**Background**

A wine growers' cooperative, buying by tender for its members, wants to stop spraying weedkiller under the vines. It needs a small solar mowing robot that works alone all season and keeps the grass short. The maker builds farm machinery and has a sheet-metal and turning shop. Tooling may cost 60,000 euros in all, and two fitters build every robot with hand tools.

**Goals**

- Mow at 900 m/h, on a mean draw of 25 W in regularly mown grass.
- Run 16 hours on one charge without sun, and three 16-hour summer days between visits to the charging station.
- Cut a strip 300 mm wide.
- Let one person set the cutting height from 50 to 100 mm, in steps of 10 mm or finer.
- Climb a 20 % slope.
- Keep every wheel on the ground when one of them stands 60 mm higher than the others.
- Turn within a circle of 2.5 m at the row's end.

**Constraints**

- 100 robots a year, at a works cost of at most 3,500 euros each.
- At most 900 mm long, 480 mm wide (also while turning) and 320 mm high, to pass under drip lines.
- At most 25 kg, the guideline for a one-person lift.
- It runs into trunks and stakes all day, at full drive, with any part of its front.
- It stays outdoors from March to November in rain, mud, dust and full sun.
- Safety is assessed to EN 50636-2-107 for robotic mowers.
- It must fit the members' charging stations. These press two sprung 24 V contacts down on the robot, fused at 3 A. The robot's two contact faces lie 276 mm above the ground and measure at least 20 by 120 mm. Their centres are 346 mm apart across the robot and 246 mm apart along it, with the positive one at front left.

The designer's answer:

**Four wheels on a ridge**

I start with the push. At the 25 kg limit a 20 % slope takes 25 × 9.81 × 0.196 = 48 N, and soft ground about a tenth of the weight, 25 N. On wheels of 88 mm radius that is 73 × 0.088 = 6.4 N·m. Two driven wheels would need 3.2 N·m each, four need 1.6. I drive all four, each with a gearmotor rated at 2.5 N·m and 27 rpm, which gives 0.25 m/s, or 900 m/h. At their 4 N·m peak the wheels push with 4 × 4 / 0.088 = 182 N, and that becomes the load case for trunks. The blow itself, at 0.25 m/s, comes on top and has to be worked out.

Steering comes next. Four fixed wheels that skid round must scrub sideways: 0.6 × 245 N × 0.19 m = 28 N·m, against 20 N·m from the rated drives on a 350 mm track. A steering motor would do it, but adds a sealed drive to a robot that must cost 3,500 euros. So the rear axle turns freely on a kingpin, and unequal wheel speeds swing it. With a 380 mm wheelbase and 30° of swing the tail corner runs on a radius of 1.0 m. At 20° the circle would be 2.7 m, which is too wide.

The same axle rolls 12° each way on two pins, so one rear wheel can stand 350 × sin 12° = 73 mm above the other. If one rear wheel carries half the weight at the roll stop, the kingpin sees about 115 N × 175 mm = 20 N·m. Its two 6002 bearings, 14 mm apart between centres, then take 1.4 kN each, about half their static rating.

The width limit asks for slim drives. The gearmotors lie end to end inside a 50.8 mm aluminium tube, with 52 mm between their tails for the plugs. Their flanges set the tube's bore, not strength. A gearhead's own bearings would not last under trunk blows, so each wheel has a stainless shaft in two 6001 bearings. The wheel's middle lies only 6 mm outside the outer bearing's centre. A side push of 100 N at the ground gives 100 × 88 / 13 = 680 N on the bearings. The motor drives through a hardened dog that floats in the shaft's fork with 0.2 mm of play, and passes torque only. The cutter spindles use the same motor flange, dog and bearings, so six stacks share their parts.

**Cutting ahead of the wheels**

One 300 mm disc in front would make the robot about 955 mm long. Two rotors side by side keep it at 787 mm over the guard. Their centres are 130 mm apart and the blade tips run at 66 mm radius, so they overlap by 2 mm and cut 262 mm. That misses the 300 mm asked. The full width would bring the blade guard within about 5 mm of the front tyres, a head further forward would swing out further towards the vines in every turn, and a wider track would push the tyres further out beyond the deck, where they climb trunks. Still, before release the head must go forward and take rotors of 75.5 mm radius, 149 mm apart: 149 + 2 × 75.5 = 300. How far forward, and what that costs in swing and power, has to be worked out.

The right rotor runs 2.66 mm higher, so the 0.76 mm blades pass each other. Each blade swings on a shoulder screw, and its tip is an arc about that pivot, so it reaches no further when it swings. Each rotor has a 0.1 N·m motor at 3,000 rpm.

An electric lift for the head would cost a motor and a seal for a rare adjustment. Instead the head slides on two posts, and a hand-turned pinion climbs a fixed rack. With 17 teeth the 50 mm of travel takes 337°, so one disc can hold all ten locking holes. With 16 teeth it would take 358°, and the first and last holes would run together. A 6 mm hexagon key pushes the dial in and turns it.

In the middle the guard meets a trunk first; at the sides the soft hull and the tyres do. If the guard hits at its corner, 135 mm off centre, the near post takes 182/2 + 182 × 135/68 = 450 N. At the lowest setting this acts 97 mm below the post's seat and, with half the pitching moment, makes about 52 N·m. The M8 bolt, tightened to 18 N·m, pulls with 18 / (0.2 × 0.008) = 11 kN. Over the seat's 9.2 mm radius that keeps the post from tipping up to 103 N·m, though one edge of the seat begins to lift at about 32 N·m, so it gapes at such a hit. Before release the seat must grow, and the fatigue of post, bolt and bracket be worked out. A folded bracket of 6.35 mm aluminium passes the load to the front axle's mounts.

**A flat deck between two contacts**

The stations fix the deck's height and width. Between the contact strips there is room for a panel 316 mm wide; at 641 mm long it gives 35 W. Tilting it 30° towards the sun would raise one edge by 158 mm, far over the height limit, so it lies flat. Three 16-hour days take 1,200 Wh. With five full-sun hours a day the panel returns 525 Wh, so the battery must give 675. I choose a 1 kWh lithium-ion pack of 4.2 kg, low between the axles. Lead-acid of that capacity would weigh about 30 kg.

At 100 a year, injection tools for a hull this size would eat the tooling budget, and a welded sheet hull has too many seams for two fitters. Hull, lid and cowl are rotomoulded in polyethylene with 4 mm walls, then routed and drilled. This asks for rounded corners and accepts uneven walls. Steel sleeves, picked to the wall measured at each hole, therefore carry the axle bolts' preload past the soft plastic to a folded aluminium frame. Only the wheel cores and tyres, 800 and 400 a year, earn pressure moulds. One core mould serves both halves of a wheel. Brackets, hub discs and plates are laser-cut, and folded where they need it; shafts and housings are turned from bar.

Soft foam seals lid and panel, O-rings seal the bolt and post holes, and lip seals the wheels and the kingpin. The cutter spindles have a labyrinth instead, because a lip's drag would cost too much of 25 W. Each axle has one twelve-core cable. The rear one rises through the hollow kingpin, and the roll axis crosses it about halfway between its grommets, so rolling bends it and steering twists it.

**Building it and opening it again**

Cameras, key switch and vent go into the hull first, then the frame with the axles under it, the head under the nose, battery, tray, boards, lid and wheels. Later the lid lies beside the hull on its leads. Unplugged, the head comes off by three bolts and each axle by four. A wheel drive pulls out of its tube, and blades are changed from below with the key turned off and drawn, since it comes out in both positions.

**What holds and what does not**

- Length 787 mm of 900, height 280 mm of 320: met. Width is 410 mm straight and about 426 mm at worst while turning, of 480: met.
- Mass: 23 kg of 25 by the parts' sum, to be weighed. The larger head, aprons and sensors must fit into the rest.
- Speed: 900 m/h at rated motor speed, less wheel slip; whether the battery's 14.4 V makes that up is to be tested.
- Slope: torque is met, 1.6 of 2.5 N·m; grip of about 0.3 on wet grass is to be tested.
- One wheel raised 60 mm: met with the axle straight. At full lock the body's pitch adds to the roll, 60/350 + 30/380 × sin 30° = 0.211 against sin 12° = 0.208: just missed. The roll stops must open to 13°, at a cost in tyre gap to be worked out. Turning circle, 2.0 m of 2.5: met by geometry; whether the wheels hold the axle at its stop on a slope is to be tested.
- Cut 262 mm: missed.
- Height 50 to 100 mm in steps of 5 and 6 mm: met. The left rotor cuts about 1.5 mm below the setting and the right one 1.2 mm above.
- Mean draw: electronics take about 5 W and rolling about 11 W, which leaves under 9 W for the rotors, as relay and converter take some too. Whether that does even for short grass has to be worked out from their idle losses, then tested.
- Sixteen hours without sun: 1,000 / 25 = 40 h, met if that draw holds. Three days: not shown. On the same condition the panel needs (1,200 − 1,000) / (3 × 35) = 1.9 full-sun hours a day between the vines, and more for charger losses, heat and an ageing battery, still to be worked out.
- Trunk blows: to be tested once the posts' seats have grown. Weather: to be tested. EN 50636-2-107: missed without lift and tilt sensors, and to be tested with them, the aprons and the longer comb.
- Station contacts, 25 by 150 mm for 20 by 120, at the given places: met.
- Volume: the processes suit 100 a year; whether hand tools do for the pressed bearings and studs has to be tried. Works cost and tooling: not costed; both must be, against 3,500 and 60,000 euros, before release. The passive rear axle, shared stacks, rotomoulded shells and single core mould serve them.

Some weak spots stay open. With the rear axle at both stops, a tyre comes within about 9 mm of the hull. Sparing a finger takes 25 mm, and the station fixes the deck, so the robot must be lifted by nose and tail with the key off. Before release, rubber aprons outside the rear tyres must close that gap to hands, within the width limit: the turned tyres leave (480 − 426) / 2 = 27 mm for them on each side. They must stand at least 213 − 187 = 26 mm out from the hull's flanks, so how they are held and how trunks slide past them has to be worked out. Whether trunks press them into the tyres is still to be tried. The guard shuts the blades in at the sides and has a comb in front, but is open below. Before release it needs lift and tilt sensors that stop the rotors once it is raised or tipped. No wheel drops when the robot is lifted, so what the lift sensor reads has to be worked out. A hand fits under the guard even when the robot stands on its wheels, so a label on the lid at each side of the antenna says to press the stop button before reaching under. That guards no hand: the comb must also run on under the blades, and how has to be worked out. Glue would let go of polyethylene, so the labels are polyethylene film, welded to the bare lid with hot air. Whether the comb keeps a foot off the blades, and how fast they stop, has to be tested. The model still has the 262 mm cutting head, the short comb, the small post seats and the 12° roll stops, and lacks the aprons and the lift and tilt sensors. The charger passes about 33 W, so an empty battery needs some 30 hours at the station. A larger charger, within the stations' 3 A, must follow.

design.py (build123d, millimetres) builds the pieces and their assembly, and ends with product, the parts list, where each made piece names the folder of its shop programs. Its other words: bodies: what moves as one, the first standing still; joins: how the copies of a body hold; joints: a tree, each at 0 in the pose drawn; after: joints that move first; holds_by: the pair that keeps a setting, or hand, or load; stops: copies that meet at the end of a range; couples: gears, screws, belts and cables; rolls: how it runs on the floor; springs: their two ends; order: each copy with the way it comes from, and how far; show: about six seconds of the product at work; along: threaded on before the wire is fixed; yearly: how many are made in a year; spec: the ratings, loads, sizes and flows of such a product; turn: leaves its place by turning; drives: what moves each axis; harnesses: wires and cables with their ends, holds and runs, cut to length. Part 1 of 3:

FILE: design.py
"""It drives toward -y; the front axle lies at y = 0 and +x is its left side."""
import math
from collections import namedtuple
from functools import cache

from build123d import *


# A drilled hole. tap: the thread's pitch; sink: the countersink's diameter.
Drill = namedtuple("Drill", "at along d depth tap blind sink ream", defaults=(0, False, 0, False))
PITCH = {3: 0.5, 4: 0.7, 5: 0.8, 6: 1, 8: 1.25}
UP, DOWN, FORE, AFT = (0, 0, 1), (0, 0, -1), (0, -1, 0), (0, 1, 0)
SIDES = (1, -1)


def ring(pcd, count, start=0):
    """Places on a bolt circle."""
    turns = [math.radians(start + 360 * k / count) for k in range(count)]
    return [(pcd / 2 * math.cos(a), pcd / 2 * math.sin(a)) for a in turns]


def box(x0, x1, y0, y1, radius=0):
    return [(x0, y0, radius), (x1, y0, radius), (x1, y1, radius), (x0, y1, radius)]


def both(half):
    """A half outline with its mirror image."""
    return [*half, *[(-u, v, r) for u, v, r in reversed(half)]]


def ring_groove(bore, z):
    """The groove (diameter, from, to) of an O-ring that seals in a bore."""
    return bore - 2 * CORD_ROOM, z - 1, z + 1


# Axes
WHEEL_R, WHEELBASE, TRACK = 88, 380, 350
STEER_POSE, STEER_LIMIT, ROLL_LIMIT = -15, 30, 12  # at both stops together the tyres stay 9 mm from the hull
CUT_POSE, CUT_LOW, CUT_HIGH = 82, 50, 100
CUT_HEIGHTS = [*range(CUT_LOW, 70, 5), *range(70, CUT_HIGH + 1, 6)]  # where the dial locks
ROTOR_X, ROTOR_Y, CUT_R = 65, -113, 66  # the largest rotors that the guard covers: they overlap by 2 mm and cut 262, against a nominal 300
ROTOR_STEP = 2.66  # the right rotor's blades pass above the left one's

# Sheet stock and seals
PLATE, THICK_PLATE, BEND_R, THICK_BEND_R = 3.04, 4.76, 4, 6
NOSE_T, NOSE_BEND_R = 6.35, 10  # the nose bracket takes every push of the guard against a trunk
FOAM, FOAM_GAP = 3, 2  # soft foam, 10 kPa at a quarter; collars on the rivet nuts and the panel's studs stop the squeeze
LID_FOAM, LID_GAP = 4, 2.5  # thicker at the seam, since rim and lid bow apart between their screws
CORD, CORD_ROOM, FACE_CORD, FACE_ROOM = 1.5, 1.2, 2.5, 2  # O-rings are squeezed by a fifth; the thicker ones lie against the moulding
POST_CORD, POST_ROOM = 3, 2.15  # the posts' spigots have one length, so their rings take up a thin wall

# Rotomoulded hull. Outlines are corners (u, v, radius); plans give the left half.
WALL, COVE, RECESS_COVES = 4, 2, (1.1, 0.8)  # the melt rounds the inside corners
DECK_HALF, NOSE_Y, TAIL_Y = 187, -176, 598
SEAM_Z, TOP_Z = 241, 276
LID_Z = SEAM_Z + LID_GAP
DECK_PLAN = [(66, NOSE_Y, 520), (DECK_HALF, -148, 27), (DECK_HALF, 566, 55), (55, TAIL_Y, 420)]
SKIRT_LINE = [(-200, 172, 0), (-64, 167, 24), (-28, 181, 90), (95, 206, 900), (245, 222, 1200), (620, 222, 0)]
ARCH_Z, ARCH_BACK = 226, -49
ARCH = [(137, 144, 0), (128, 210, 14), (78, ARCH_Z, 130)]
TUB_TOP, TUB_DRAFT, TUB_END = 230, 3, 573
TUB_PLAN = [(131, -38, 24), (131, 92, 20), (157, 122, 24), (157, 186, 24), (68, 231, 20), (68, 508, 20), (94, 544, 20), (94, TUB_END, 20)]
SHELF_Z, BELLY_Z, BRIDGE_Z, TAIL_Z = 119, 88, 163, 108
TUB_LINE = [(-60, SHELF_Z, 0), (38, SHELF_Z, 8), (50, BELLY_Z, 14), (262, BELLY_Z, 20), (316, BRIDGE_Z, 20), (444, BRIDGE_Z, 20), (492, TAIL_Z, 20), (620, TAIL_Z, 0)]
LUG_W, LUG_L, LUG_Y, LUG_Z = 32, 22, -148, 211
CHEEK_ANGLE = math.degrees(math.atan2(DECK_PLAN[1][1] - NOSE_Y, DECK_HALF - DECK_PLAN[0][0]))
RECESS_STEP = 1.3  # each round recess has a ledge halfway down
CAMERA_RECESS = (148, 222, 32, 24, 10)  # x, z, mouth, floor, depth
SONAR_RECESS = (153, 188, 25, 18, 5)
FLANK_RECESSES = [(-99, 212, 41, 31, 6), (-50, 212, 31, 22, 5)]  # y, z, mouth, floor, depth
SIDE_MOUNT_Y, SIDE_MOUNT_Z = (210, 426), 232
SCORE_W, SCORE_DEPTH, FLANK_SCORE, TUB_SCORE = 1.6, 0.6, (130, 250, 225), (125, 200, 144)  # lines moulded into the sides: from y, to y, z
RIM_W = 24  # the flange under the lid
DECK_MOUTH = [(x, y, max(r, RIM_W + 10)) for x, y, r in DECK_PLAN]
KEY_SWITCH_Z, VENT_X = 180, -45  # on the tail
NUT_WASHER = 1  # rubber beds the ring nuts on the mouldings' uneven inside
CABLE_HOLE, CABLE_D = 16, 5.8  # the plugs pass the hull's holes once the slit grommets are out

# Lid
LID_SCREWS = [(s * x, y) for s in SIDES for x, y in ((100, -153), (174, -12), (174, 210), (174, 436), (97, 574))]
LIP_H, LIP_OUT = 5, 0.6
PANEL_W, PANEL_L, PANEL_Y, PANEL_T = 316, 641, 229, 2.7
PANEL_BED, PANEL_SLOT = (320, 647), (6, 10)  # over 40 K the lid moves 1 mm at the panel's sides and 2 mm at its ends
PANEL_Z, JUNCTION_Y = 273, 280
SEAT_Z = PANEL_Z - FOAM_GAP
PANEL_STUDS, PANEL_STUD_L = [(s * x, y) for s in SIDES for x, y in ((85, -82), *[(146, y) for y in range(-45, 516, 140)], (60, 537))], 14
SEAL_WASHER, WASHER_SQUEEZE = 1.5, 0.15  # under the panel's nuts and the antenna's screws
CELL_W, CELL_PITCH, CELL_COUNT = 148, 33, 18
STRIP_W, STRIP_L, STRIP_X, STRIP_Y, STRIP_PITCH = 25, 150, 173, (88, 334), 124
STRIPS = [(s * STRIP_X, y) for s, y in zip(SIDES, STRIP_Y)]
STRIP_SCREWS = [(x, y + s * STRIP_PITCH / 2) for x, y in STRIPS for s in SIDES]
STRIP_LEADS, STRIP_LEAD_Z = [(170, 134, 180), (-170, 320, 280)], 256  # x, y under the strip, y into the window
NOTCH_Z = 260
FRONT_NOTCH, REAR_NOTCH = [(53, -185, 6), (28, -112, 14)], [(24, 562, 12), (56, 610, 6)]
STOP_Y, STOP_LEAD_Z = 578, 254  # the stop button stands in the rear notch
WINDOW_HALF, WINDOW_FRONT, WINDOW_BACK, WINDOW_DRAFT = 133, -78, 522, 2
WINDOWS = [both([(50, WINDOW_FRONT, 20), (WINDOW_HALF, -30, 20), (WINDOW_HALF, 110, 20)]), *[box(-WINDOW_HALF, WINDOW_HALF, *ends, 20) for ends in ((156, 308), (354, WINDOW_BACK))]]
ANTENNA_Y, ANTENNA_W, ANTENNA_L, ANTENNA_H, COAX_Z = -135, 40, 38, 19, 264
ANTENNA_SCREWS = [(s * 12, ANTENNA_Y) for s in SIDES]
LABEL, LABEL_PLACES = (70, 34, 0.2), [(s * 108, -121) for s in SIDES]  # a hand fits under the guard, so they warn above the blades

# Wheels
TYRE_W, TYRE_BED_R, TREAD_H, TREAD_COUNT, TREAD_ANGLE, TREAD_DRAFT = 48, 62, 4.5, 24, 40, 25  # the lugs' flanks slope enough to leave four mould segments
CORE_W, CORE_R, CORE_BORE, CORE_WALL, MOULD_DRAFT = 21.5, 66, 60, 2.5, 1  # two like halves behind the hub disc
TYRE_GRIP = 0.5  # the cores stretch the tyre and squeeze its beads by this much
SIDE_RING_R, SIDE_RING_W = (71.5, 75.5), 1.6  # raised rings on the sidewalls
DISC_D, CAP_D, CAP_T, BOLT_SEAT = 114, 33, 1.9, 1.5
WHEEL_BOLTS, HUB_SCREWS, DISC_VENTS = ring(78, 6, 45), ring(22, 4, 45), ring(103, 12)

FLANGE_T, PILOT_END, PILOT_D = 3.5, 5, 34
MOTOR_SCREWS, FLANGE_SCREWS = ring(26, 4, 45), ring(39, 3, 30)  # the face of a 32 mm gearhead
BEARING_Z, BEARING_END, SPACER_L = (20, 33), 41, 5
DOG_D, DOG_FLATS, DOG_Z, DOG_L, DOG_BORE, DOG_BORE_FLAT = 14, 9, 7, 10, 6.02, 2.52  # bonded on the motor's 6 mm shaft, over the whole of its flat
FORK_D, FORK_GAP, FORK_Z, FORK_FLOOR = 17, DOG_FLATS + 0.2, 7, 17.5  # the dog floats in the shaft's fork, so the motor carries torque only
SEAL_END, HUB_Z, HUB_L, HUB_D = 51.5, 52.5, 12, 34
SPIGOT_END, O_RING_Z, TUBE_SCREW_Z, TUBE_SCREW_WAYS = 29, 17.5, 24, ring(2, 3, 90)
MOTOR_FACE_X = TRACK / 2 + CORE_W - HUB_Z - HUB_L
GEARMOTOR_L, CUTTER_MOTOR_L = 106, 55
BELL_END, BELL_NOSE, ROTOR_HUB_Z, ROTOR_TOP, ROTOR_UNDER, ROTOR_D = 43, 51.2, 44, 49.5, 54.5, 96
BELL_SCREWS, BLADE_PIVOT_R, BLADE_COUNT = ring(39, 3, 90), 40, 5
BLADE_T, BLADE_W, BLADE_BEVEL = 0.76, 16, 20
BLADE_TIP = CUT_R - BLADE_PIVOT_R  # an arc about the pivot: a blade that swings reaches no further
KEY_W, KEY_L, KEY_AT, KEY_FLOOR, KEYWAY_TOP = 3, 10, 5.6, 3.2, 6.4  # DIN 6885 on a 10 mm shaft
FLANGE_OUT = [(43.9, 0), (44.5, 0.3), (44.5, FLANGE_T), (PILOT_D - 0.03, FLANGE_T), (PILOT_D - 0.03, PILOT_END - 0.3), (PILOT_D - 0.65, PILOT_END)]
FLANGE_IN = [(16.7, 0), (16.05, 0.3), (16.05, PILOT_END)]
SEAT_IN = [(PILOT_D + 0.6, FLANGE_T), (PILOT_D, FLANGE_T + 0.3), (PILOT_D, 5.5), (29, 5.5), (28, 6), (28, BEARING_END), (22, BEARING_END)]  # two 6001 bearings
CARRIER_OUT = [(44, FLANGE_T), (44.95, FLANGE_T + 1), (44.95, 21.5), (45.95, 22), (45.95, SPIGOT_END), (50, SPIGOT_END), (50, 53.5), (46, 55.5)]
CARRIER_IN = [*SEAT_IN, (22, SEAL_END - 0.6), (22.6, SEAL_END), (HUB_D + 1.5, SEAL_END), (HUB_D + 1.5, 55.5)]
BELL_OUT = [(44, FLANGE_T), (45, FLANGE_T + 0.5), (45, BELL_END), (28, BELL_END), (28, BELL_NOSE - 0.5), (27, BELL_NOSE)]
BELL_IN = [*SEAT_IN, (22, BELL_NOSE)]
BORE_GROOVE, SHAFT_GROOVE = (29.4, BEARING_Z[0] - 1.3, BEARING_Z[0]), (11.5, BEARING_END, BEARING_END + 1.1)  # DIN 472 and DIN 471: diameter, from, to
HUB_OUT = [(HUB_D - 1, 0), (HUB_D, 0.5), (HUB_D, HUB_L - 0.5), (HUB_D - 1, HUB_L)]
HUB_IN = [(10.6, 0), (10, 0.3), (10, HUB_L)]
ROTOR_OUT = [(19, 0), (20, 0.5), (20, ROTOR_TOP - ROTOR_HUB_Z), (ROTOR_D, ROTOR_TOP - ROTOR_HUB_Z), (ROTOR_D, ROTOR_UNDER - ROTOR_HUB_Z), (25, ROTOR_UNDER - ROTOR_HUB_Z), (22, HUB_L)]
ROTOR_CUP_D, ROTOR_CUP_DEPTH = 30, 2.4

# Axles
TUBE_D, TUBE_ID, TUBE_BORE, TUBE_BORE_L = 50.8, 44.45, 45, 35
TUBE_MOUTH, TUBE_MOUTH_L = 46, 7.5  # the O-ring passes the screw holes without touching
TUBE_HALF = MOTOR_FACE_X + SPIGOT_END
O_RING_GROOVE = ring_groove(TUBE_BORE, O_RING_Z)
CLAMP_X, CLAMP_W, CLAMP_HALF, CLAMP_TOP, CLAMP_BOLT_Y = 88, 30, 31, SHELF_Z - WHEEL_R, 17
EAR_HALF, EAR_END, PINCH_Y, PINCH_SEAT, SLIT = 10, 42, 35, 11, 2  # slit and bolt lie behind the tube, where no stone hooks them
ROLL_Z, ROLL_CLAMP_W, HORN_GAP, HORN_TOP = 36, 24, 14, 45  # the roll axis crosses the cable halfway between its two grommets
CLAMP_BELLY = [(-CLAMP_HALF, -CLAMP_HALF, 30), (26, -CLAMP_HALF, 24), (EAR_END, -12, 4), (EAR_END, EAR_HALF, 4)]
CLAMP_SHAPE = [*CLAMP_BELLY, (29, CLAMP_TOP, 2), (-CLAMP_HALF, CLAMP_TOP, 2)]
HORNS = both([(CLAMP_HALF, HORN_TOP, 3), (HORN_GAP, HORN_TOP, 1), (HORN_GAP, CLAMP_HALF, 8.5)])
ROLL_CLAMP_SHAPE = [*CLAMP_BELLY, (CLAMP_HALF, 15, 8.5), *HORNS]
BUSH_HOLE, BOLT_RING, BOLT_RING_GROOVE, SLEEVE_D = 9, 11, (10.3, 16.7), 10  # sleeves carry the bolts' preload through the hull's wall; each is picked to the wall as measured at its hole
BUFFER_D, BUFFER_H, BUFFER_CROWN, BUFFER_X, BUFFER_SHIM = 15, 20, 20, 22, 1  # the shims set the tyres' gap to the hull at full roll
YOKE_HALF, YOKE_EYE, YOKE_PLAY = 28, 14, 0.5
YOKE_GAP = CLAMP_HALF + YOKE_PLAY + 1
YOKE_UNDER = ROLL_Z + (TUBE_D / 2 + BUFFER_CROWN - ROLL_Z) / math.cos(math.radians(ROLL_LIMIT)) + BUFFER_X * math.tan(math.radians(ROLL_LIMIT)) - BUFFER_CROWN + BUFFER_H + BUFFER_SHIM
YOKE_PATH = [(-YOKE_GAP, ROLL_Z - YOKE_EYE), (-YOKE_GAP, YOKE_UNDER), (YOKE_GAP, YOKE_UNDER), (YOKE_GAP, ROLL_Z - YOKE_EYE)]
YOKE_SCREWS, PIVOT_BOLTS = ring(26, 4, 45), ring(62, 4, 45)
STEER_STOP_D, STEER_SPACER = 13, 6  # the yoke's edges meet the heads of two M8 screws
STEER_STOP_X = (YOKE_HALF + STEER_STOP_D / 2) / math.cos(math.radians(STEER_LIMIT))
PIVOT_FLANGE, PIVOT_RING = 11, 94  # an O-ring on the flange's rim seals all its holes against the hull
PIVOT_Z = BRIDGE_Z - PIVOT_FLANGE
PIVOT_BEARING_Z, PIVOT_BEARING_END, ENCODER_Z, KINGPIN_TOP = (11.5, 25.5), 34.5, 40, 59
KINGPIN_FOOT = WHEEL_R + YOKE_UNDER + THICK_PLATE - PIVOT_Z
PIVOT_OUT = [(99, 0), (100, 0.5), (100, PIVOT_FLANGE - FACE_ROOM), (PIVOT_RING, PIVOT_FLANGE - FACE_ROOM), (PIVOT_RING, PIVOT_FLANGE), (44, PIVOT_FLANGE), (44, 36.5), (42, 37.5)]
PIVOT_IN = [(35.8, 0), (35, 0.8), (35, 7.5), (33, 7.5), (32, 8), (32, PIVOT_BEARING_END), (26, PIVOT_BEARING_END), (26, 37.5)]  # two 6002 bearings
PIVOT_GROOVE, KINGPIN_GROOVE = (33.7, PIVOT_BEARING_Z[0] - 1.3, PIVOT_BEARING_Z[0]), (14.3, PIVOT_BEARING_END, PIVOT_BEARING_END + 1.1)
KINGPIN_FLANGE, KINGPIN_END = -1.4, KINGPIN_FOOT - 4
KINGPIN_OUT = [(13, KINGPIN_END), (13.95, KINGPIN_END + 0.5), (13.95, KINGPIN_FOOT), (34, KINGPIN_FOOT), (34, KINGPIN_FLANGE), (20, KINGPIN_FLANGE), (20, PIVOT_BEARING_Z[0] - 2), (18.6, PIVOT_BEARING_Z[0]),
               (15.01, PIVOT_BEARING_Z[0]), (15.01, 37), (14.98, 37.5), (14.98, KINGPIN_TOP - 0.5), (14, KINGPIN_TOP)]
KINGPIN_IN = [(BUSH_HOLE + 1, KINGPIN_END), (BUSH_HOLE, KINGPIN_END + 0.5), (BUSH_HOLE, KINGPIN_TOP)]
ENCODER_D, READER_GAP = 40.74, 0.5  # the gap leaves room for the kingpin's play and the frame's flexing
READER_FACE = ENCODER_D / 2 + READER_GAP
READER_SCREWS = [(s * 14, -READER_FACE - 17) for s in SIDES]

# Cutting head
COWL_Z, COWL_TOP, COWL_DIP, COWL_DRAFT = 93, 207, 200, 2
COWL_PLAN = [(121, -179, 32), (121, -54, 16)]
COWL_SKIRT, COWL_SKIRT_TOP = [(129, -183, 36), (129, -52, 18)], 126
COWL_ROOF = [(140, 74, 0), (140, 187, 0), (66, COWL_TOP, 120)]
COWL_VEE, VEE_DEPTH, VEE_FLANK = [(10, 112, 10), (69, 220, 0)], 4, 8
COWL_MOUTH = [(108, -173, 24), (108, -86, 4), (119, -76, 4), (119, -59.5, 6)]
COWL_WINDOW = box(-51, 51, -160.5, -119, 18)
COWL_SCREWS = [(s * 116, y) for s in SIDES for y in (-146, -96)]
HEAD_PLATE_Z, GUARD_STANDOFF, GUARD_T = COWL_Z - PLATE, 14, 3.42
GUARD_Z = COWL_Z - GUARD_STANDOFF - GUARD_T
HEAD_PLAN, GUARD_PLAN = [(132, -183, 36), (132, -43, 26)], [(135, -188, 38), (135, -41, 24)]
HOOP_R, HOOP_T, HOOP_H, HOOP_ANGLE = CUT_R + 2, 1.9, 10, 316  # two hoops on the guard shut the blades in, up to 1 mm from the head plate
TOOTH_W, TOOTH_PITCH, TOOTH_COUNT = 6, 14, 7  # a comb under each rotor's front: stems rise through its 8 mm slots, which open to the rear
GUARD_SCREWS = [(0, -167), (0, -60), *[(s * x, y) for s in SIDES for x, y in ((115, -168), (117, -60))]]
POST_X, POST_Y, POST_SPIGOT, POST_RING = 34, -141, 19, 24  # the posts stand free in the hull's holes and take their places from the slider
POST_BOLT = 8  # tightened to 18 N m, so that a post stays seated under the wheels' full push
SLIDER_TOP, SLIDER_UNDER, SLIDER_HALF, STEM_HALF, SLIDER_FRONT, SLIDER_BACK = 180, 151, 47, 21.5, -154, -117
SLIDER_SHAPE = [(STEM_HALF, COWL_Z, 1), (STEM_HALF, SLIDER_UNDER, 0), (SLIDER_HALF, SLIDER_UNDER, 1), (SLIDER_HALF, SLIDER_TOP, 1)]
SLIDER_SCREWS = [(12, -144), (-12, -144), (-10, -126)]
POST_SHOULDER, POST_END = SLIDER_TOP + 1 + CUT_HIGH - CUT_POSE, SLIDER_UNDER - 1 + CUT_LOW - CUT_POSE
POST_OUT = [(15, POST_END), (15.95, POST_END + 0.8), (15.95, POST_SHOULDER), (29, POST_SHOULDER), (30, POST_SHOULDER + 0.5), (30, ARCH_Z - POST_ROOM), (POST_RING, ARCH_Z - POST_ROOM), (POST_RING, ARCH_Z),
            (POST_SPIGOT, ARCH_Z), (POST_SPIGOT, ARCH_Z + WALL - 0.3), (POST_SPIGOT - 0.6, ARCH_Z + WALL)]
DIAL_Z, MODULE, PINION_TEETH, BACKLASH = 151, 1, 17, 0.2  # rack and pinion behind the cowl's round recess
PINION_R = MODULE * PINION_TEETH / 2
RACK_D, RACK_BORE, RACK_Y, RACK_END, RACK_GAPS = 11.94, 12.7, -127, 113, range(-11, 8)  # the rack runs clear in the slider: only the posts guide
RACK_X = PINION_R + 5
RACK_OUT = [(11, RACK_END), (RACK_D, RACK_END + 0.5), (RACK_D, ARCH_Z + WALL - 0.5), (11, ARCH_Z + WALL)]
PINION_BACK, PINION_W, JOURNAL, POCKET_D = RACK_Y + 3, 10, 9.97, 20
DIAL_PUSH, INDEX_R, INDEX_PIN, INDEX_PIN_L, INDEX_PIN_OUT = 3.5, 17, 4, 12, 3.2  # a pin locks the index disc until the key pushes the dial in
SPRING_D, SPRING_WIRE, SPRING_FREE, SPRING_SEAT = 15, 1.2, 18, 8
SPRING_L = SPRING_SEAT + DIAL_PUSH
DIAL_SEAT, INDEX_SEAT = PINION_BACK - SLIDER_FRONT + DIAL_PUSH, PINION_BACK - SLIDER_BACK - 0.5
DIAL_D, DIAL_L, DIAL_PIN_Z, DIAL_HEX, INDEX_HUB, INDEX_L, INDEX_PIN_Z = 22, 10.5, 2.8, 6, 16, 9, 5.5
PINION_OUT = [(7.2, INDEX_SEAT - INDEX_L), (7.98, INDEX_SEAT - INDEX_L + 0.4), (7.98, INDEX_SEAT), (11, INDEX_SEAT), (11, 0), (18.4, 0), (19, 0.3), (19, PINION_W),
              (JOURNAL, PINION_W), (JOURNAL, DIAL_SEAT), (7.98, DIAL_SEAT), (7.98, DIAL_SEAT + 5.2), (7.2, DIAL_SEAT + 5.6)]
DIAL_OUT = [(DIAL_D - 0.6, 0), (DIAL_D, 0.3), (DIAL_D, DIAL_L - 1), (DIAL_D - 2, DIAL_L)]
DIAL_IN = [(8.6, 0), (8, 0.3), (8, 5.8), (DIAL_HEX, 5.8), (DIAL_HEX, DIAL_L)]
INDEX_OUT = [(42.4, 0), (43, 0.3), (43, 3), (INDEX_HUB, 3), (INDEX_HUB, INDEX_L - 0.5), (INDEX_HUB - 1, INDEX_L)]
INDEX_IN = [(8.6, 0), (8, 0.3), (8, INDEX_L)]
HEAD_LEAD, HEAD_CLIP = (-34, -72), (0, 114)

# Frame and electrics
SHELF_TOP, BELLY_TOP, BRIDGE_TOP = (z + WALL + PLATE for z in (SHELF_Z, BELLY_Z, BRIDGE_Z))
NOSE_TOP, NOSE_FRONT, NOSE_LEG_Y, NOSE_BACK = ARCH_Z + WALL + NOSE_T, -156, -9, 33
FRAME_PATH = [(-24, SHELF_Z + WALL), (43, SHELF_Z + WALL), (57, BELLY_Z + WALL), (254, BELLY_Z + WALL), (308, BRIDGE_Z + WALL), (436, BRIDGE_Z + WALL)]
FRAME_PLAN = [(102, -24, 5), (102, 66, 0), (114, 76, 4), (114, 188, 4), (50, 220, 10), (50, 436, 8)]
NOSE_PATH = [(NOSE_FRONT, ARCH_Z + WALL), (NOSE_LEG_Y, ARCH_Z + WALL), (NOSE_LEG_Y, SHELF_TOP), (NOSE_BACK, SHELF_TOP)]
NOSE_PLAN = [(50, NOSE_FRONT, 8), (80, -132, 12), (102, -44, 8), (102, NOSE_BACK, 5)]
AXLE_BOLTS = [(s * CLAMP_X, y) for y in (-CLAMP_BOLT_Y, CLAMP_BOLT_Y) for s in SIDES]
BATTERY, BATTERY_Y, BATTERY_LUG, PILLAR_L = (196, 140, 72), 133, 5, 70
BATTERY_STUDS = [(s * 106, y) for s in SIDES for y in (88, 178)]
TRAY_Z = BELLY_TOP + BATTERY_LUG + PILLAR_L
TRAY_PLAN = [(114, 42, 8), (114, 197, 8), (56, 226, 8), (56, 262, 8)]
STANDOFF_L, BOARD_T = 16, 1.6
BOARD_Z = TRAY_Z + STANDOFF_L
BOARD, COMPUTER, RECEIVER, TRACKER = (-40, 125, 120, 160), (64, 86, 60, 76), (64, 150, 60, 36), (64, 192, 60, 32)  # x, y, width, length
BOARD_SCREWS = [(x + s * (w / 2 - 4.5), y + t * (l / 2 - 4.5)) for x, y, w, l in (BOARD, COMPUTER, RECEIVER, TRACKER) for s in SIDES for t in SIDES]
BOARD_SCREWS += [(BOARD[0] + s * (BOARD[2] / 2 - 4.5), BOARD[1]) for s in SIDES]
CARDS, CARD_PINS = [(-46, -52), (-30, -52)], 8  # the two upright cutter driver cards, on the main board
TRAY_CLIPS, FRAME_CLIP, NOSE_CLIPS = [(-14, 254), (14, 254), (42, 254)], (42, 420), [(s * 80, -20) for s in SIDES]  # where the cable lies
LARGE_CLIP, SMALL_CLIP, CLIP_T, CLIP_H = 6, 3, 1.2, 2.6
CLIP_REACH = {d: 8 + d / 2 for d in (LARGE_CLIP, SMALL_CLIP)}
TRAY_CLIP_SIZES, THERMISTOR_WAY = [LARGE_CLIP, SMALL_CLIP, SMALL_CLIP], (-48, 215)


def outline(corners, inset=0):
    """A face from corners (u, v, radius), drawn in by inset."""
    spots = [Vector(c[0], c[1]) for c in corners]
    hand = math.copysign(1, sum(a.cross(b).Z for a, b in zip(spots, spots[1:] + spots[:1])))
    ends, edges = [], []
    for k, (spot, corner) in enumerate(zip(spots, corners)):
        into, out = (spot - spots[k - 1]).normalized(), (spots[(k + 1) % len(spots)] - spot).normalized()
        turn = math.atan2(into.cross(out).Z, into.dot(out))
        spot += Vector(0, 0, hand).cross(into + out).normalized() * inset / math.cos(turn / 2)
        radius = max(corner[2] - inset * hand * math.copysign(1, turn), 0) if len(corner) > 2 and corner[2] else 0
        reach = radius * abs(math.tan(turn / 2))
        ends.append((spot - into * reach, spot + out * reach))
        edges.append([Edge.make_tangent_arc(ends[-1][0], into, ends[-1][1])] if reach > 1e-6 else [])
    for k in range(len(spots)):
        if (ends[k][0] - ends[k - 1][1]).length > 1e-6:
            edges[k].insert(0, Edge.make_line(ends[k - 1][1], ends[k][0]))
    face = Face(Wire(sum(edges, [])))
    return face if face.normal_at().Z > 0 else -face


def creases(part):
    """The edges at which two faces meet at an angle."""
    faces = {}
    for face in part.faces():
        for edge in face.edges():
            faces.setdefault(edge, []).append(face)
    return ShapeList(e for e, f in faces.items() if len(f) == 2 and f[0].normal_at(e @ 0.5).dot(f[1].normal_at(e @ 0.5)) < 0.99)


def turned(outside, inside=(), grooves=(), bore_grooves=()):
    """A solid of revolution about z from outlines (diameter, z), with grooves (diameter, from, to)."""
    inside = inside or [(0, outside[0][1]), (0, outside[-1][1])]
    with BuildPart(mode=Mode.PRIVATE) as blank:
        with BuildSketch(Plane.XZ):
            add(outline([(d / 2, z) for d, z in [*outside, *reversed(inside)]]))
            for d, z0, z1 in grooves:
                add(outline(box(d / 2, d, z0, z1)), mode=Mode.SUBTRACT)
            for d, z0, z1 in bore_grooves:
                add(outline(box(0, d / 2, z0, z1)), mode=Mode.SUBTRACT)
        revolve(axis=Axis.Z)
    return blank.part


def sleeve(bore, outside, z0, z1):
    return turned([(outside, z0), (outside, z1)], [(bore, z0), (bore, z1)])


def drilled(holes):
    """What drills, taps and countersinks take away. A blind thread has two pitches of core hole under it."""
    cuts = []
    for h in holes:
        mouth = [(h.sink, -1), (h.sink, 0), (h.d, (h.sink - h.d) / 2)] if h.sink else [(h.d, -1)]
        core, floor = h.d - h.tap, h.depth + 2 * h.tap
        tip = [(core, h.depth), (core, floor), (0.2, floor + 0.3 * core)] if h.blind else []
        cuts.append(Plane(h.at, z_dir=h.along) * turned([*mouth, (h.d, h.depth), *tip]))
    return cuts


def bent(path, thickness, radius):
    """The section of a bent sheet that lies on the left of a path."""
    spots = [Vector(*p) for p in path]
    ways = [(b - a).normalized() for a, b in zip(spots, spots[1:])]
    under, over = [], []
    for spot, into, out in zip(spots, [ways[0], *ways], [*ways, ways[-1]]):
        turn = into.cross(out).Z
        far = spot + Vector(UP).cross(into + out) * (thickness / (1 + into.dot(out)))
        under.append((spot.X, spot.Y, abs(turn) > 1e-6 and radius + thickness * (turn > 0)))
        over.append((far.X, far.Y, abs(turn) > 1e-6 and radius + thickness * (turn < 0)))
    return outline(under + over[::-1])


# Rotomoulded shells


def cheek(side, x, z):
    """A place on the hull's front face, with z pointing out."""
    y = NOSE_Y + (x - DECK_PLAN[0][0]) * math.tan(math.radians(CHEEK_ANGLE))
    return Pos(side * x, y, z) * Rot(0, 0, side * CHEEK_ANGLE) * Rot(90, 0, 0)


def flank(side, y, z):
    return Pos(side * DECK_HALF, y, z) * Rot(0, side * 90, 0)


def recess(mouth, floor, depth, grow):
    """The plug that forms a round recess. Grown by a wall it gives the shell's inside, where the melt smooths the ledge."""
    middle = (mouth + floor) / 4
    ledge = [] if grow else [(middle - RECESS_STEP, -depth / 2, 0.5), (middle, -depth / 2, 0.5)]
    with BuildPart(mode=Mode.PRIVATE) as plug:
        with BuildSketch(Plane.XZ):
            add(outline(both([(floor / 2, -depth, 1.5), *ledge, (mouth / 2 + (mouth - floor) / depth, 2, 0)]), -grow))
            split(bisect_by=Plane.YZ)
        revolve(axis=Axis.Z)
    return plug.part


def recesses(w=0):
    """The plugs of flanks and sonars, and those of the cameras."""
    flanks = [flank(side, y, z) * recess(*sizes, w) for side in SIDES for y, z, *sizes in FLANK_RECESSES]
    sonars, cameras = ([cheek(side, x, z) * recess(*sizes, w) for side in SIDES] for x, z, *sizes in (SONAR_RECESS, CAMERA_RECESS))
    return flanks + sonars, cameras


@cache
def hull_form(w=0):
    """The hull as one solid; w draws every face in, for the room inside."""
    with BuildPart(mode=Mode.PRIVATE) as arch:
        with BuildSketch(Plane.XZ.offset(-ARCH_BACK - w)):
            add(outline(both(ARCH), -w))
        extrude(amount=160)
        fillet(arch.faces().sort_by(Axis.Y)[-1].edges().filter_by(lambda e: e.center().Z > 154), 8 + w)
    with BuildPart(mode=Mode.PRIVATE) as tub:
        with BuildSketch(Plane.XY.offset(TUB_TOP)):
            add(outline(both(TUB_PLAN), w))
        extrude(amount=BELLY_Z - 5 - TUB_TOP)
        draft(tub.faces().filter_by(Axis.Z, reverse=True), Plane.XY.offset(TUB_TOP), -TUB_DRAFT)
        with BuildSketch(Plane.YZ):
            add(outline([*TUB_LINE, (620, 300, 0), (-60, 300, 0)], w))
        extrude(amount=200, both=True, mode=Mode.INTERSECT)
        fillet(creases(tub.part).filter_by(lambda e: e.center().Z < TUB_TOP - 1), 8 - w)
    with BuildPart() as hull:
        with BuildSketch(Plane.XY.offset(SEAM_Z - w)):
            add(outline(both(DECK_PLAN), w))
        extrude(amount=-90)
        with BuildSketch(Plane.YZ):
            add(outline([*SKIRT_LINE, (620, 300, 0), (-200, 300, 0)], w))
        extrude(amount=200, both=True, mode=Mode.INTERSECT)
        add(arch.part, mode=Mode.SUBTRACT)
        if not w:
            fillet(creases(hull.part).filter_by(lambda e: e.center().Z < SEAM_Z - 1), WALL)
        else:
            fillet(creases(hull.part), COVE)
        before = hull.part
        add(tub.part)
        fillet(new_edges(before, tub.part, combined=hull.part), 5 + w)
        with BuildSketch(Plane.XY.offset(LUG_Z + w)):  # the lug between the posts
            with Locations((0, LUG_Y)):
                RectangleRounded(LUG_W - 2 * w, LUG_L - 2 * w, 6 - w)
        extrude(amount=ARCH_Z - LUG_Z + 1)
        lug = creases(hull.part).filter_by(lambda e: abs(e.center().X) < LUG_W and abs(e.center().Y - LUG_Y) < LUG_L * 0.6).group_by(Axis.Z)
        fillet(lug[0], COVE if w else WALL)
        if w:
            fillet(lug[-1], w)
        for plugs, cove in zip(recesses(w), RECESS_COVES):
            add(plugs, mode=Mode.SUBTRACT)
            if w:
                fillet(creases(hull.part), cove)
        if not w:
            for plan, (y0, y1, z), lean in ((DECK_PLAN, FLANK_SCORE, 0), (TUB_PLAN, TUB_SCORE, TUB_DRAFT)):
                with BuildSketch(Plane.XY.offset(z)):
                    add(outline(box(-200, 200, y0, y1)))
                    add(outline(both(plan), SCORE_DEPTH + (TUB_TOP - z) * math.tan(math.radians(lean))), mode=Mode.SUBTRACT)
                extrude(amount=SCORE_W / 2, both=True, mode=Mode.SUBTRACT)
    return hull.part


def pocket(corners, floor, radius, w, slope=0):
    """The plug that forms a pocket in the lid's top."""
    with BuildPart(mode=Mode.PRIVATE) as plug:
        with BuildSketch(Plane.XY.offset(floor - w)):
            add(outline(corners, -w * math.tan(math.radians(45 - slope / 2))))
        extrude(amount=24)
        if slope:
            draft(plug.faces().filter_by(Axis.Z, reverse=True), Plane.XY.offset(floor - w), -slope)
        if radius + w:
            fillet(plug.edges().group_by(Axis.Z)[0], radius + w)
    return plug.part


@cache
def lid_form(w=0):
    with BuildPart() as lid:
        with BuildSketch(Plane.XY.offset(LID_Z + w)):
            add(outline(both(DECK_PLAN), w))
        extrude(amount=TOP_Z - LID_Z - 2 * w)
        if not w:
            fillet(lid.edges().group_by(Axis.Z)[-1], WALL)
            with BuildSketch(Plane.XY.offset(LID_Z)):  # the lip above the seam
                add(outline(both(DECK_PLAN), -LIP_OUT))
            extrude(amount=LIP_H)
        with BuildSketch(Plane.XY.offset(LID_Z)):
            add([outline(window, -w) for window in WINDOWS])
        extrude(amount=TOP_Z - LID_Z, taper=-WINDOW_DRAFT, mode=Mode.SUBTRACT)
        add(pocket(both([(PANEL_BED[0] / 2, PANEL_Y - s * PANEL_BED[1] / 2, 2) for s in SIDES]), SEAT_Z, 0, w), mode=Mode.SUBTRACT)
        for y in STRIP_Y:  # four seats, of which two carry strips
            add(pocket(box(-200, 200, y - STRIP_L / 2 - 3, y + STRIP_L / 2 + 3, 2), SEAT_Z, 0, w), mode=Mode.SUBTRACT)
        for notch in (FRONT_NOTCH, REAR_NOTCH):
            add(pocket(both(notch), NOTCH_Z, 2, w, slope=20), mode=Mode.SUBTRACT)
        if w:
            fillet(creases(lid.part), COVE)
    return lid.part


@cache
def cowl_form(w=0):
    base = Plane.XY.offset(COWL_Z + w)
    with BuildPart(mode=Mode.PRIVATE) as skirt:
        with BuildSketch(base):
            add(outline(both(COWL_SKIRT), w))
        extrude(amount=40)
        with BuildSketch(Plane.XZ):
            add(outline([(28, 74, 0), (58, COWL_SKIRT_TOP, 16), (160, COWL_SKIRT_TOP, 0), (160, 74, 0)], w))
        extrude(amount=200, mode=Mode.INTERSECT)
        fillet(creases(skirt.part).filter_by(lambda e: e.center().Z > COWL_Z + w + 1), 12 - w)
    front, lean = COWL_PLAN[0][1] + VEE_DEPTH, math.tan(math.radians(COWL_DRAFT))
    with BuildPart(mode=Mode.PRIVATE) as vee:  # the sunk V, which runs on over the top
        with BuildSketch(Plane.XZ.offset(40)):
            add(outline(both(COWL_VEE), -w))
        extrude(amount=160)
        with BuildSketch(Plane.YZ):
            add(outline([(front, COWL_Z), (front + lean * (COWL_DIP - COWL_Z), COWL_DIP, 10), (0, COWL_DIP), (0, COWL_Z)], w))
        extrude(amount=100, both=True, mode=Mode.SUBTRACT)
        fillet(creases(vee.part).filter_by(lambda e: -185 < e.center().Y < -45 and e.center().Z < COWL_DIP + 1), VEE_FLANK + w)
    with BuildPart() as cowl:
        with BuildSketch(base):
            add(outline(both(COWL_PLAN), w))
        extrude(amount=130)
        draft(cowl.faces().filter_by(Axis.Z, reverse=True), Plane.XY.offset(COWL_Z), COWL_DRAFT)
        with BuildSketch(Plane.XZ):
            add(outline(both(COWL_ROOF), w))
        extrude(amount=200, mode=Mode.INTERSECT)
        fillet(creases(cowl.part).filter_by(lambda e: e.center().Z > COWL_Z + w + 1), 12 - w)
        add([skirt.part, skirt.part.mirror(Plane.YZ)])
        fillet(creases(cowl.part).filter_by(lambda e: e.center().Z > COWL_Z + w + 1), 3 + w)
        add(vee.part, mode=Mode.SUBTRACT)
        if w:
            fillet(creases(cowl.part), 0.75 * COVE)
    return cowl.part


CAMERAS = [cheek(s, *CAMERA_RECESS[:2]) * Pos(0, 0, -CAMERA_RECESS[4]) for s in SIDES]
SIDE_MOUNTS = [flank(s, y, SIDE_MOUNT_Z) for s in SIDES for y in SIDE_MOUNT_Y]
STOP = Pos(0, STOP_Y, NOTCH_Z)
KEY_SWITCH, VENT = (Pos(x, TUB_END - (TUB_TOP - KEY_SWITCH_Z) * math.tan(math.radians(TUB_DRAFT)), KEY_SWITCH_Z) * Rot(-90 - TUB_DRAFT, 0, 0) for x in (0, VENT_X))


def spot(place, x=0, y=0, z=0):
    """A point of a placed piece, in the product's frame."""
    return [round(v, 3) for v in (place * Pos(x, y, z)).position]


def way(place, x=0, y=0, z=0):
    return [round(v, 6) for v in (place * Pos(x, y, z)).position - place.position]


HULL_HOLES = [
    *[Drill((x, y, SEAM_Z), DOWN, 7, WALL + 1) for x, y in LID_SCREWS],
    *[Drill((x, y, SHELF_Z), UP, SLEEVE_D + 0.5, WALL + 1) for x, y in AXLE_BOLTS],
    *[Drill((x, WHEELBASE + y, BRIDGE_Z), UP, SLEEVE_D + 4, WALL + 1) for x, y in PIVOT_BOLTS],  # here the hull slides as it grows in the heat
    *[Drill((s * POST_X, POST_Y, ARCH_Z), UP, POST_SPIGOT + 1, WALL + 1) for s in SIDES],
    *[Drill(at, UP, CABLE_HOLE, WALL + 1) for at in ((0, 0, SHELF_Z), (*HEAD_LEAD, ARCH_Z), (RACK_X, RACK_Y, ARCH_Z))],
    *[Drill(spot(p), way(p, z=-1), 16.5, WALL + 1) for p in (*CAMERAS, KEY_SWITCH, VENT)],
    *[Drill(spot(p), way(p, z=-1), 7, WALL + 1) for p in SIDE_MOUNTS]]
PIVOT_HOLE = 45


@cache
def make_hull():
    with BuildPart() as hull:
        add(hull_form())
        add(hull_form(WALL), mode=Mode.SUBTRACT, clean=False)
        with BuildSketch(Plane.XY.offset(SEAM_Z)):
            add(outline(both(DECK_MOUTH), RIM_W))
        extrude(amount=-WALL - 1, mode=Mode.SUBTRACT, clean=False)
        add(drilled([*HULL_HOLES, Drill((0, WHEELBASE, BRIDGE_Z), UP, PIVOT_HOLE, WALL + 1)]), mode=Mode.SUBTRACT, clean=False)
    return hull.part


LID_HOLES = [
    *[Drill((x, y, TOP_Z), DOWN, 11, WALL + 1) for x, y in LID_SCREWS],
    *[Drill((x, y, LID_Z), UP, 6, WALL + 1) for x, y in LID_SCREWS],
    *[Drill((x, y, SEAT_Z), DOWN, 5, WALL + 1) for x, y, _ in STRIP_LEADS],
    *[Drill((x, y, SEAT_Z), DOWN, 6, WALL + 1) for x, y in STRIP_SCREWS],
    *[Drill((x, y, LID_Z), UP, 15, WALL + 1) for x, y in PANEL_STUDS],
    *[Drill((x, y, NOTCH_Z), DOWN, 3.5, WALL + 1) for x, y in ANTENNA_SCREWS],
    *[Drill((x, y, LID_Z), UP, 8, WALL + 1) for x, y in ANTENNA_SCREWS],
    *[Drill((s * WINDOW_HALF, y, STRIP_LEAD_Z), (s, 0, 0), 6, WALL + 1) for s, (_, _, y) in zip(SIDES, STRIP_LEADS)],
    Drill(spot(STOP), DOWN, 16.5, WALL + 1), Drill((0, STOP_Y, LID_Z), UP, 21, WALL + 1), Drill((0, WINDOW_BACK, STOP_LEAD_Z), AFT, 6, WALL + 1),
    Drill((0, WINDOW_FRONT, COAX_Z), FORE, 5, 36)]


def stud_slots():
    """The middle studs centre the panel in round holes; the others slide in slots."""
    width, length = PANEL_SLOT
    return [Pos(x, y) * (Face(Wire.make_circle(width / 2)) if abs(y - PANEL_Y) < 20 else outline(box(-width / 2, width / 2, -length / 2, length / 2, 2.8))) for x, y in PANEL_STUDS]


@cache
def make_lid():
    with BuildPart() as lid:
        add(lid_form())
        add(lid_form(WALL), mode=Mode.SUBTRACT, clean=False)
        with BuildSketch(Plane.XY.offset(SEAT_Z)):
            add(stud_slots())
        extrude(amount=-WALL - 1, mode=Mode.SUBTRACT, clean=False)
        add(drilled(LID_HOLES), mode=Mode.SUBTRACT, clean=False)
    return lid.part


COWL_HOLES = [*[Drill((x, y, COWL_Z), UP, 5, WALL + 1) for x, y in COWL_SCREWS], Drill((0, -173.5, DIAL_Z), AFT, 25, WALL + 2), Drill((*HEAD_LEAD, COWL_DIP), DOWN, 17, WALL + 2)]


@cache
def make_cowl():
    with BuildPart() as cowl:
        add(cowl_form())
        add(cowl_form(WALL), mode=Mode.SUBTRACT, clean=False)
        with BuildSketch(Plane.XY.offset(COWL_Z)):
            add(outline(both(COWL_MOUTH)))
        with BuildSketch(Plane.XY.offset(COWL_DIP - WALL - 0.5)):
            add(outline(COWL_WINDOW))
        extrude(amount=WALL + 1, mode=Mode.SUBTRACT, clean=False)
        add(drilled(COWL_HOLES), mode=Mode.SUBTRACT, clean=False)
    return cowl.part


def make_lid_gasket():
    with BuildPart() as gasket:
        with BuildSketch():
            add(outline(both(DECK_PLAN), 1.5))
            add(outline(both(DECK_MOUTH), RIM_W), mode=Mode.SUBTRACT)
            with Locations(LID_SCREWS):
                Circle(5.5, mode=Mode.SUBTRACT)
        extrude(amount=LID_FOAM)
    return gasket.part


def make_panel_gasket():
    with BuildPart() as gasket:
        with BuildSketch():
            with Locations((0, PANEL_Y)):
                RectangleRounded(PANEL_W, PANEL_L + 2, 3)
            add([outline(window, -2) for window in WINDOWS], mode=Mode.SUBTRACT)
            with Locations(PANEL_STUDS):
                Circle(5.5, mode=Mode.SUBTRACT)
        extrude(amount=FOAM)
    return gasket.part


STRIP_HOLES = [Drill((0, s * STRIP_PITCH / 2, THICK_PLATE), DOWN, 4.5, THICK_PLATE, sink=9) for s in SIDES]


@cache
def make_charging_strip():
    with BuildPart() as strip:
        with BuildSketch():
            RectangleRounded(STRIP_W, STRIP_L, 2)
        extrude(amount=THICK_PLATE)
        add(drilled(STRIP_HOLES), mode=Mode.SUBTRACT)
    return strip.part


# Wheels, about z


@cache
def make_tyre():
    crown, half = WHEEL_R - TREAD_H, TYRE_W / 2
    with BuildPart(mode=Mode.PRIVATE) as lug:
        with BuildSketch(Plane.XZ):
            with BuildLine():
                ThreePointArc((WHEEL_R - 3.5, 3.5 - half), (WHEEL_R, 0), (WHEEL_R - 3.5, half - 3.5))
                Polyline((WHEEL_R - 3.5, half - 3.5), (70, half - 3.5), (70, 3.5 - half), (WHEEL_R - 3.5, 3.5 - half))
            make_face()
        revolve(axis=Axis.Z, revolution_arc=180)
        with BuildSketch(Plane.XZ.offset(12 - WHEEL_R)):
            with Locations(Location((-10.5, -2.5), 90 - TREAD_ANGLE)):
                Rectangle(48, 15.5, align=(Align.MIN, Align.CENTER))
        extrude(amount=-13, taper=TREAD_DRAFT, mode=Mode.INTERSECT)
    bead = CORE_W - CORE_WALL + TYRE_GRIP
    side = [(TYRE_BED_R - TYRE_GRIP, bead, 0), (CORE_R, bead, 0), (CORE_R, CORE_W, 0), (CORE_R + 3, half, 4), (crown - 5, half, 4), (crown - 1.5, half - 2.5, 1), (crown, 8, 60)]
    with BuildPart() as tyre:
        with BuildSketch(Plane.XZ):
            add(outline([*side, *[(r, -z, f) for r, z, f in reversed(side)]]))
            with Locations([(r, s * (half - 0.2)) for r in SIDE_RING_R for s in SIDES]):
                Circle(SIDE_RING_W / 2)
        revolve(axis=Axis.Z)
        for row, start in ((lug.part, 0), (lug.part.mirror(Plane.XY), 180 / TREAD_COUNT)):  # two staggered rows make the chevrons
            add([(place * row).mirror(Plane.XY) for place in PolarLocations(0, TREAD_COUNT, start)], clean=False)
    return tyre.part


@cache
def make_wheel_core():
    """Half a wheel core: its web lies on z = 0, its open side meets the other half."""
    lean = (CORE_W - CORE_WALL) * math.tan(math.radians(MOULD_DRAFT))
    bore, bed = CORE_BORE / 2, TYRE_BED_R
    with BuildPart(mode=Mode.PRIVATE) as rib:
        with BuildSketch(Plane.XY.offset(CORE_WALL)):
            with Locations(((bore + bed) / 2, 0)):
                Rectangle(bed - bore - CORE_WALL, 1.8)
        extrude(amount=CORE_W - CORE_WALL - 3, taper=0.6)
    with BuildPart() as core:
        with BuildSketch(Plane.XZ):
            add(outline([(bore, 0), (CORE_R - 0.2, 0), (CORE_R - 0.25, CORE_WALL), (bed + lean, CORE_WALL), (bed, CORE_W), (bed - CORE_WALL + lean, CORE_W), (bed - CORE_WALL, CORE_WALL, 1),
                         (bore + CORE_WALL + lean, CORE_WALL, 1), (bore + CORE_WALL, CORE_W), (bore + lean, CORE_W)]))
        revolve(axis=Axis.Z)
        with PolarLocations(0, 2 * len(WHEEL_BOLTS), 45):
            add(rib.part)
        with Locations(WHEEL_BOLTS):
            add(turned([(9.6, CORE_WALL), (9.6 - 2 * lean, CORE_W)]))
            add(turned([(7.5, 0), (7.4, BOLT_SEAT), (4.5, BOLT_SEAT), (5, CORE_W)]), mode=Mode.SUBTRACT)
    return core.part


@cache
def make_hub_disc():
    with BuildPart() as disc:
        with BuildSketch():
            Circle(DISC_D / 2)
            Circle(5.15, mode=Mode.SUBTRACT)
            with Locations(WHEEL_BOLTS + HUB_SCREWS):
                Circle(2.25, mode=Mode.SUBTRACT)
            with Locations(DISC_VENTS):
                Circle(1.25, mode=Mode.SUBTRACT)
        extrude(amount=PLATE)
    return disc.part


@cache
def make_hub_cap():
    with BuildPart() as cap:
        with BuildSketch():
            Circle(CAP_D / 2)
            with Locations([(0, 0), *HUB_SCREWS]):
                Circle(2.25, mode=Mode.SUBTRACT)
        extrude(amount=CAP_T)
    return cap.part


def keyway():
    with BuildPart(mode=Mode.PRIVATE) as slot:
        Box(KEY_W, KEYWAY_TOP, HUB_L, align=(Align.CENTER, Align.MIN, Align.MIN), rotation=(0, 0, -90))
    return slot.part


HUB_HOLES = [Drill((x, y, HUB_L), DOWN, 4, HUB_L, PITCH[4]) for x, y in HUB_SCREWS]


@cache
def make_hub():
    with BuildPart() as hub:
        add(turned(HUB_OUT, HUB_IN))
        add([keyway(), *drilled(HUB_HOLES)], mode=Mode.SUBTRACT)
    return hub.part


# Wheel drives and cutter spindles, along z from the motor's face

FLANGE_HOLES = [*[Drill((x, y, PILOT_END), DOWN, 3.4, PILOT_END, sink=6.75) for x, y in MOTOR_SCREWS], *[Drill((x, y, 0), UP, 3.2, FLANGE_T) for x, y in FLANGE_SCREWS]]
SEAT_HOLES = [Drill((x, y, FLANGE_T), UP, 3, 8, PITCH[3], True) for x, y in FLANGE_SCREWS]
CARRIER_HOLES = SEAT_HOLES + [Drill((23 * x, 23 * y, TUBE_SCREW_Z), (-x, -y, 0), 3, 6.4, PITCH[3], True) for x, y in TUBE_SCREW_WAYS]
BELL_HOLES = SEAT_HOLES + [Drill((x, y, BELL_END), DOWN, 3, 10.5, PITCH[3], True) for x, y in BELL_SCREWS]


@cache
def make_motor_flange():
    with BuildPart() as flange:
        add(turned(FLANGE_OUT, FLANGE_IN))
        add(drilled(FLANGE_HOLES), mode=Mode.SUBTRACT)
    return flange.part


@cache
def make_bearing_carrier():
    with BuildPart() as carrier:
        add(turned(CARRIER_OUT, CARRIER_IN, [O_RING_GROOVE], [BORE_GROOVE]))
        add(drilled(CARRIER_HOLES), mode=Mode.SUBTRACT)
    return carrier.part


@cache
def make_bell():
    with BuildPart() as bell:
        add(turned(BELL_OUT, BELL_IN, [], [BORE_GROOVE]))
        add(drilled(BELL_HOLES), mode=Mode.SUBTRACT)
    return bell.part


def make_bell_shim():
    with BuildPart() as shim:
        with BuildSketch():
            Circle(24.5)
            Circle(14.15, mode=Mode.SUBTRACT)
            with Locations(BELL_SCREWS):
                Circle(1.7, mode=Mode.SUBTRACT)
        extrude(amount=ROTOR_STEP)
    return shim.part

DOG_OUT = [(DOG_D - 0.6, 0), (DOG_D, 0.3), (DOG_D, DOG_L - 0.8), (DOG_D - 1.6, DOG_L)]


@cache
def make_drive_dog():
    with BuildPart() as dog:
        add(turned(DOG_OUT))
        Box(DOG_FLATS, 2 * DOG_D, 2 * DOG_L, mode=Mode.INTERSECT)
        with BuildSketch():
            Circle(DOG_BORE / 2)
            split(bisect_by=Plane.XZ.offset(-DOG_BORE_FLAT))
        extrude(amount=DOG_L, mode=Mode.SUBTRACT)
    return dog.part


def shaft_outline(hub_z, end):
    """A fork that takes the drive dog, a k6 bearing seat and a keyed end."""
    return [(FORK_D - 1, FORK_Z), (FORK_D, FORK_Z + 0.5), (FORK_D, BEARING_Z[0] - 0.5), (FORK_D - 1, BEARING_Z[0]), (12.01, BEARING_Z[0]), (12.01, hub_z - 0.8), (11.4, hub_z), (9.98, hub_z), (9.98, end - 0.4), (9.2, end)]


def end_hole(end):
    return Drill((0, 0, end), DOWN, 4, 9.5, PITCH[4], True)


WHEEL_SHAFT, SPINDLE = (HUB_Z, HUB_Z + HUB_L + 2.5), (ROTOR_HUB_Z, ROTOR_HUB_Z + HUB_L - 0.3)
STUB_ROOM = [(7, FORK_Z), (7, 19.5), (0.2, 21.5)]  # clears the end of the motor's shaft


def shaft(hub_z, end):
    with BuildPart() as part:
        add(turned(shaft_outline(hub_z, end), grooves=[SHAFT_GROOVE]))
        add([turned(STUB_ROOM), *drilled([end_hole(end)])], mode=Mode.SUBTRACT)
        Box(FORK_GAP, 2 * FORK_D, 2 * FORK_FLOOR, mode=Mode.SUBTRACT)
        with BuildSketch(Plane.XZ.offset(-KEY_FLOOR)):
            with Locations((0, hub_z + KEY_AT)):
                SlotOverall(KEY_L, KEY_W, rotation=90)
        extrude(amount=-KEY_W, mode=Mode.SUBTRACT)
    return part.part


@cache
def make_wheel_shaft():
    return shaft(*WHEEL_SHAFT)


@cache
def make_spindle():
    return shaft(*SPINDLE)


ROTOR_HOLES = [Drill((x, y, ROTOR_TOP - ROTOR_HUB_Z), UP, 4, ROTOR_UNDER - ROTOR_TOP, PITCH[4]) for x, y in ring(2 * BLADE_PIVOT_R, BLADE_COUNT)]


@cache
def make_rotor():
    top = ROTOR_TOP - ROTOR_HUB_Z
    with BuildPart() as rotor:
        add(turned(ROTOR_OUT, HUB_IN))
        add(sleeve(ROTOR_OUT[1][0], ROTOR_CUP_D, top, top + ROTOR_CUP_DEPTH), mode=Mode.SUBTRACT)  # the cup that overlaps the bell's nose
        add([keyway(), *drilled(ROTOR_HOLES)], mode=Mode.SUBTRACT)
    return rotor.part


@cache
def make_blade():
    run = BLADE_T / math.tan(math.radians(BLADE_BEVEL))
    with BuildPart() as blade:
        with BuildSketch(Plane.YZ.offset(-BLADE_W / 2)):
            add(outline(both([(BLADE_W / 2, 0, 0), (BLADE_W / 2 - run, BLADE_T, 0)])))
        extrude(amount=BLADE_W + BLADE_TIP)
        Cylinder(BLADE_TIP, 4, mode=Mode.INTERSECT)
        Cylinder(2.65, 4, mode=Mode.SUBTRACT)
    return blade.part


# Axles

TUBE_HOLES = [Drill((0, 0, TUBE_D / 2), DOWN, BUSH_HOLE, 5)]
TUBE_HOLES += [Drill((s * (MOTOR_FACE_X + TUBE_SCREW_Z), TUBE_D / 2 * y, TUBE_D / 2 * z), (0, -y, -z), 3.4, 4) for s in SIDES for y, z in TUBE_SCREW_WAYS]
TUBE_END = [(TUBE_ID, TUBE_HALF - TUBE_BORE_L - 0.5), (TUBE_BORE, TUBE_HALF - TUBE_BORE_L), (TUBE_BORE, TUBE_HALF - TUBE_MOUTH_L - 1.8),
            (TUBE_MOUTH, TUBE_HALF - TUBE_MOUTH_L), (TUBE_MOUTH, TUBE_HALF - 0.8), (TUBE_MOUTH + 0.8, TUBE_HALF)]


@cache
def make_axle_tube():
    with BuildPart() as tube:
        with BuildSketch():
            add(outline(both([*[(x, d / 2, 0) for d, x in TUBE_END], (TUBE_HALF, TUBE_D / 2, 0)])))
        revolve(axis=Axis.X)
        add(drilled(TUBE_HOLES), mode=Mode.SUBTRACT)
    return tube.part


PINCH_HOLES = [Drill((0, PINCH_Y, -EAR_HALF), UP, 6.6, EAR_HALF - SLIT / 2), Drill((0, PINCH_Y, SLIT / 2), UP, 6, 27, PITCH[6])]
CLAMP_HOLES = [*PINCH_HOLES, *[Drill((0, s * CLAMP_BOLT_Y, CLAMP_TOP), DOWN, 6, 16, PITCH[6]) for s in SIDES]]
ROLL_CLAMP_HOLES = [*PINCH_HOLES, *[Drill((0, s * CLAMP_HALF, ROLL_Z), (0, -s, 0), 8, 22, PITCH[8]) for s in SIDES], Drill((0, 0, CLAMP_HALF), DOWN, 16, 8)]


def clamp(shape, width, holes):
    with BuildPart() as part:
        with BuildSketch(Plane.YZ):
            add(outline(shape))
            Circle(TUBE_D / 2, mode=Mode.SUBTRACT)
            Rectangle(EAR_END, SLIT, align=(Align.MIN, Align.CENTER), mode=Mode.SUBTRACT)
        extrude(amount=width / 2, both=True)
        add(drilled([Drill((0, PINCH_Y, -CLAMP_HALF), UP, PINCH_SEAT, CLAMP_HALF - EAR_HALF), *holes]), mode=Mode.SUBTRACT)
    return part.part


@cache
def make_axle_clamp():
    with BuildPart() as part:
        add(clamp(CLAMP_SHAPE, CLAMP_W, CLAMP_HOLES))
        add([Pos(0, s * CLAMP_BOLT_Y) * sleeve(*BOLT_RING_GROOVE, CLAMP_TOP - FACE_ROOM, CLAMP_TOP) for s in SIDES], mode=Mode.SUBTRACT)
    return part.part


def make_roll_clamp():
    return clamp(ROLL_CLAMP_SHAPE, ROLL_CLAMP_W, ROLL_CLAMP_HOLES)


YOKE_HOLES = [Drill((0, -YOKE_GAP - THICK_PLATE, ROLL_Z), AFT, 12, 2 * (YOKE_GAP + THICK_PLATE), ream=True), Drill((0, 0, YOKE_UNDER + THICK_PLATE), DOWN, 14, THICK_PLATE, ream=True)]
YOKE_HOLES += [Drill((s * BUFFER_X, 0, YOKE_UNDER + THICK_PLATE), DOWN, 4, THICK_PLATE, PITCH[4]) for s in SIDES]
YOKE_HOLES += [Drill((x, y, YOKE_UNDER + THICK_PLATE), DOWN, 4.5, THICK_PLATE) for x, y in YOKE_SCREWS]


def make_yoke():
    with BuildPart() as yoke:
        with BuildSketch(Plane.YZ):
            add(bent(YOKE_PATH, THICK_PLATE, THICK_BEND_R))
        extrude(amount=YOKE_HALF, both=True)
        with BuildSketch(Plane.XZ):
            add(outline(both([(10, ROLL_Z - YOKE_EYE, 10), (YOKE_HALF, ROLL_Z - 4, 10), (YOKE_HALF, 60, 0)])))
        extrude(amount=60, both=True, mode=Mode.INTERSECT)
        add(drilled(YOKE_HOLES), mode=Mode.SUBTRACT)
    return yoke.part


KINGPIN_HOLES = [Drill((x, y, KINGPIN_FOOT), UP, 4, KINGPIN_FLANGE - KINGPIN_FOOT, PITCH[4]) for x, y in YOKE_SCREWS]
PIVOT_HOLES = [*[Drill((x, y, 0), UP, 5, PIVOT_FLANGE, PITCH[5]) for x, y in PIVOT_BOLTS], *[Drill((s * STEER_STOP_X, 0, 0), UP, 8, PIVOT_FLANGE, PITCH[8]) for s in SIDES]]


def make_kingpin():
    with BuildPart() as pin:
        add(turned(KINGPIN_OUT, KINGPIN_IN, [KINGPIN_GROOVE]))
        add(drilled(KINGPIN_HOLES), mode=Mode.SUBTRACT)
    return pin.part


def make_pivot_housing():
    with BuildPart() as housing:
        add(turned(PIVOT_OUT, PIVOT_IN, [], [PIVOT_GROOVE]))
        add(drilled(PIVOT_HOLES), mode=Mode.SUBTRACT)
    return housing.part
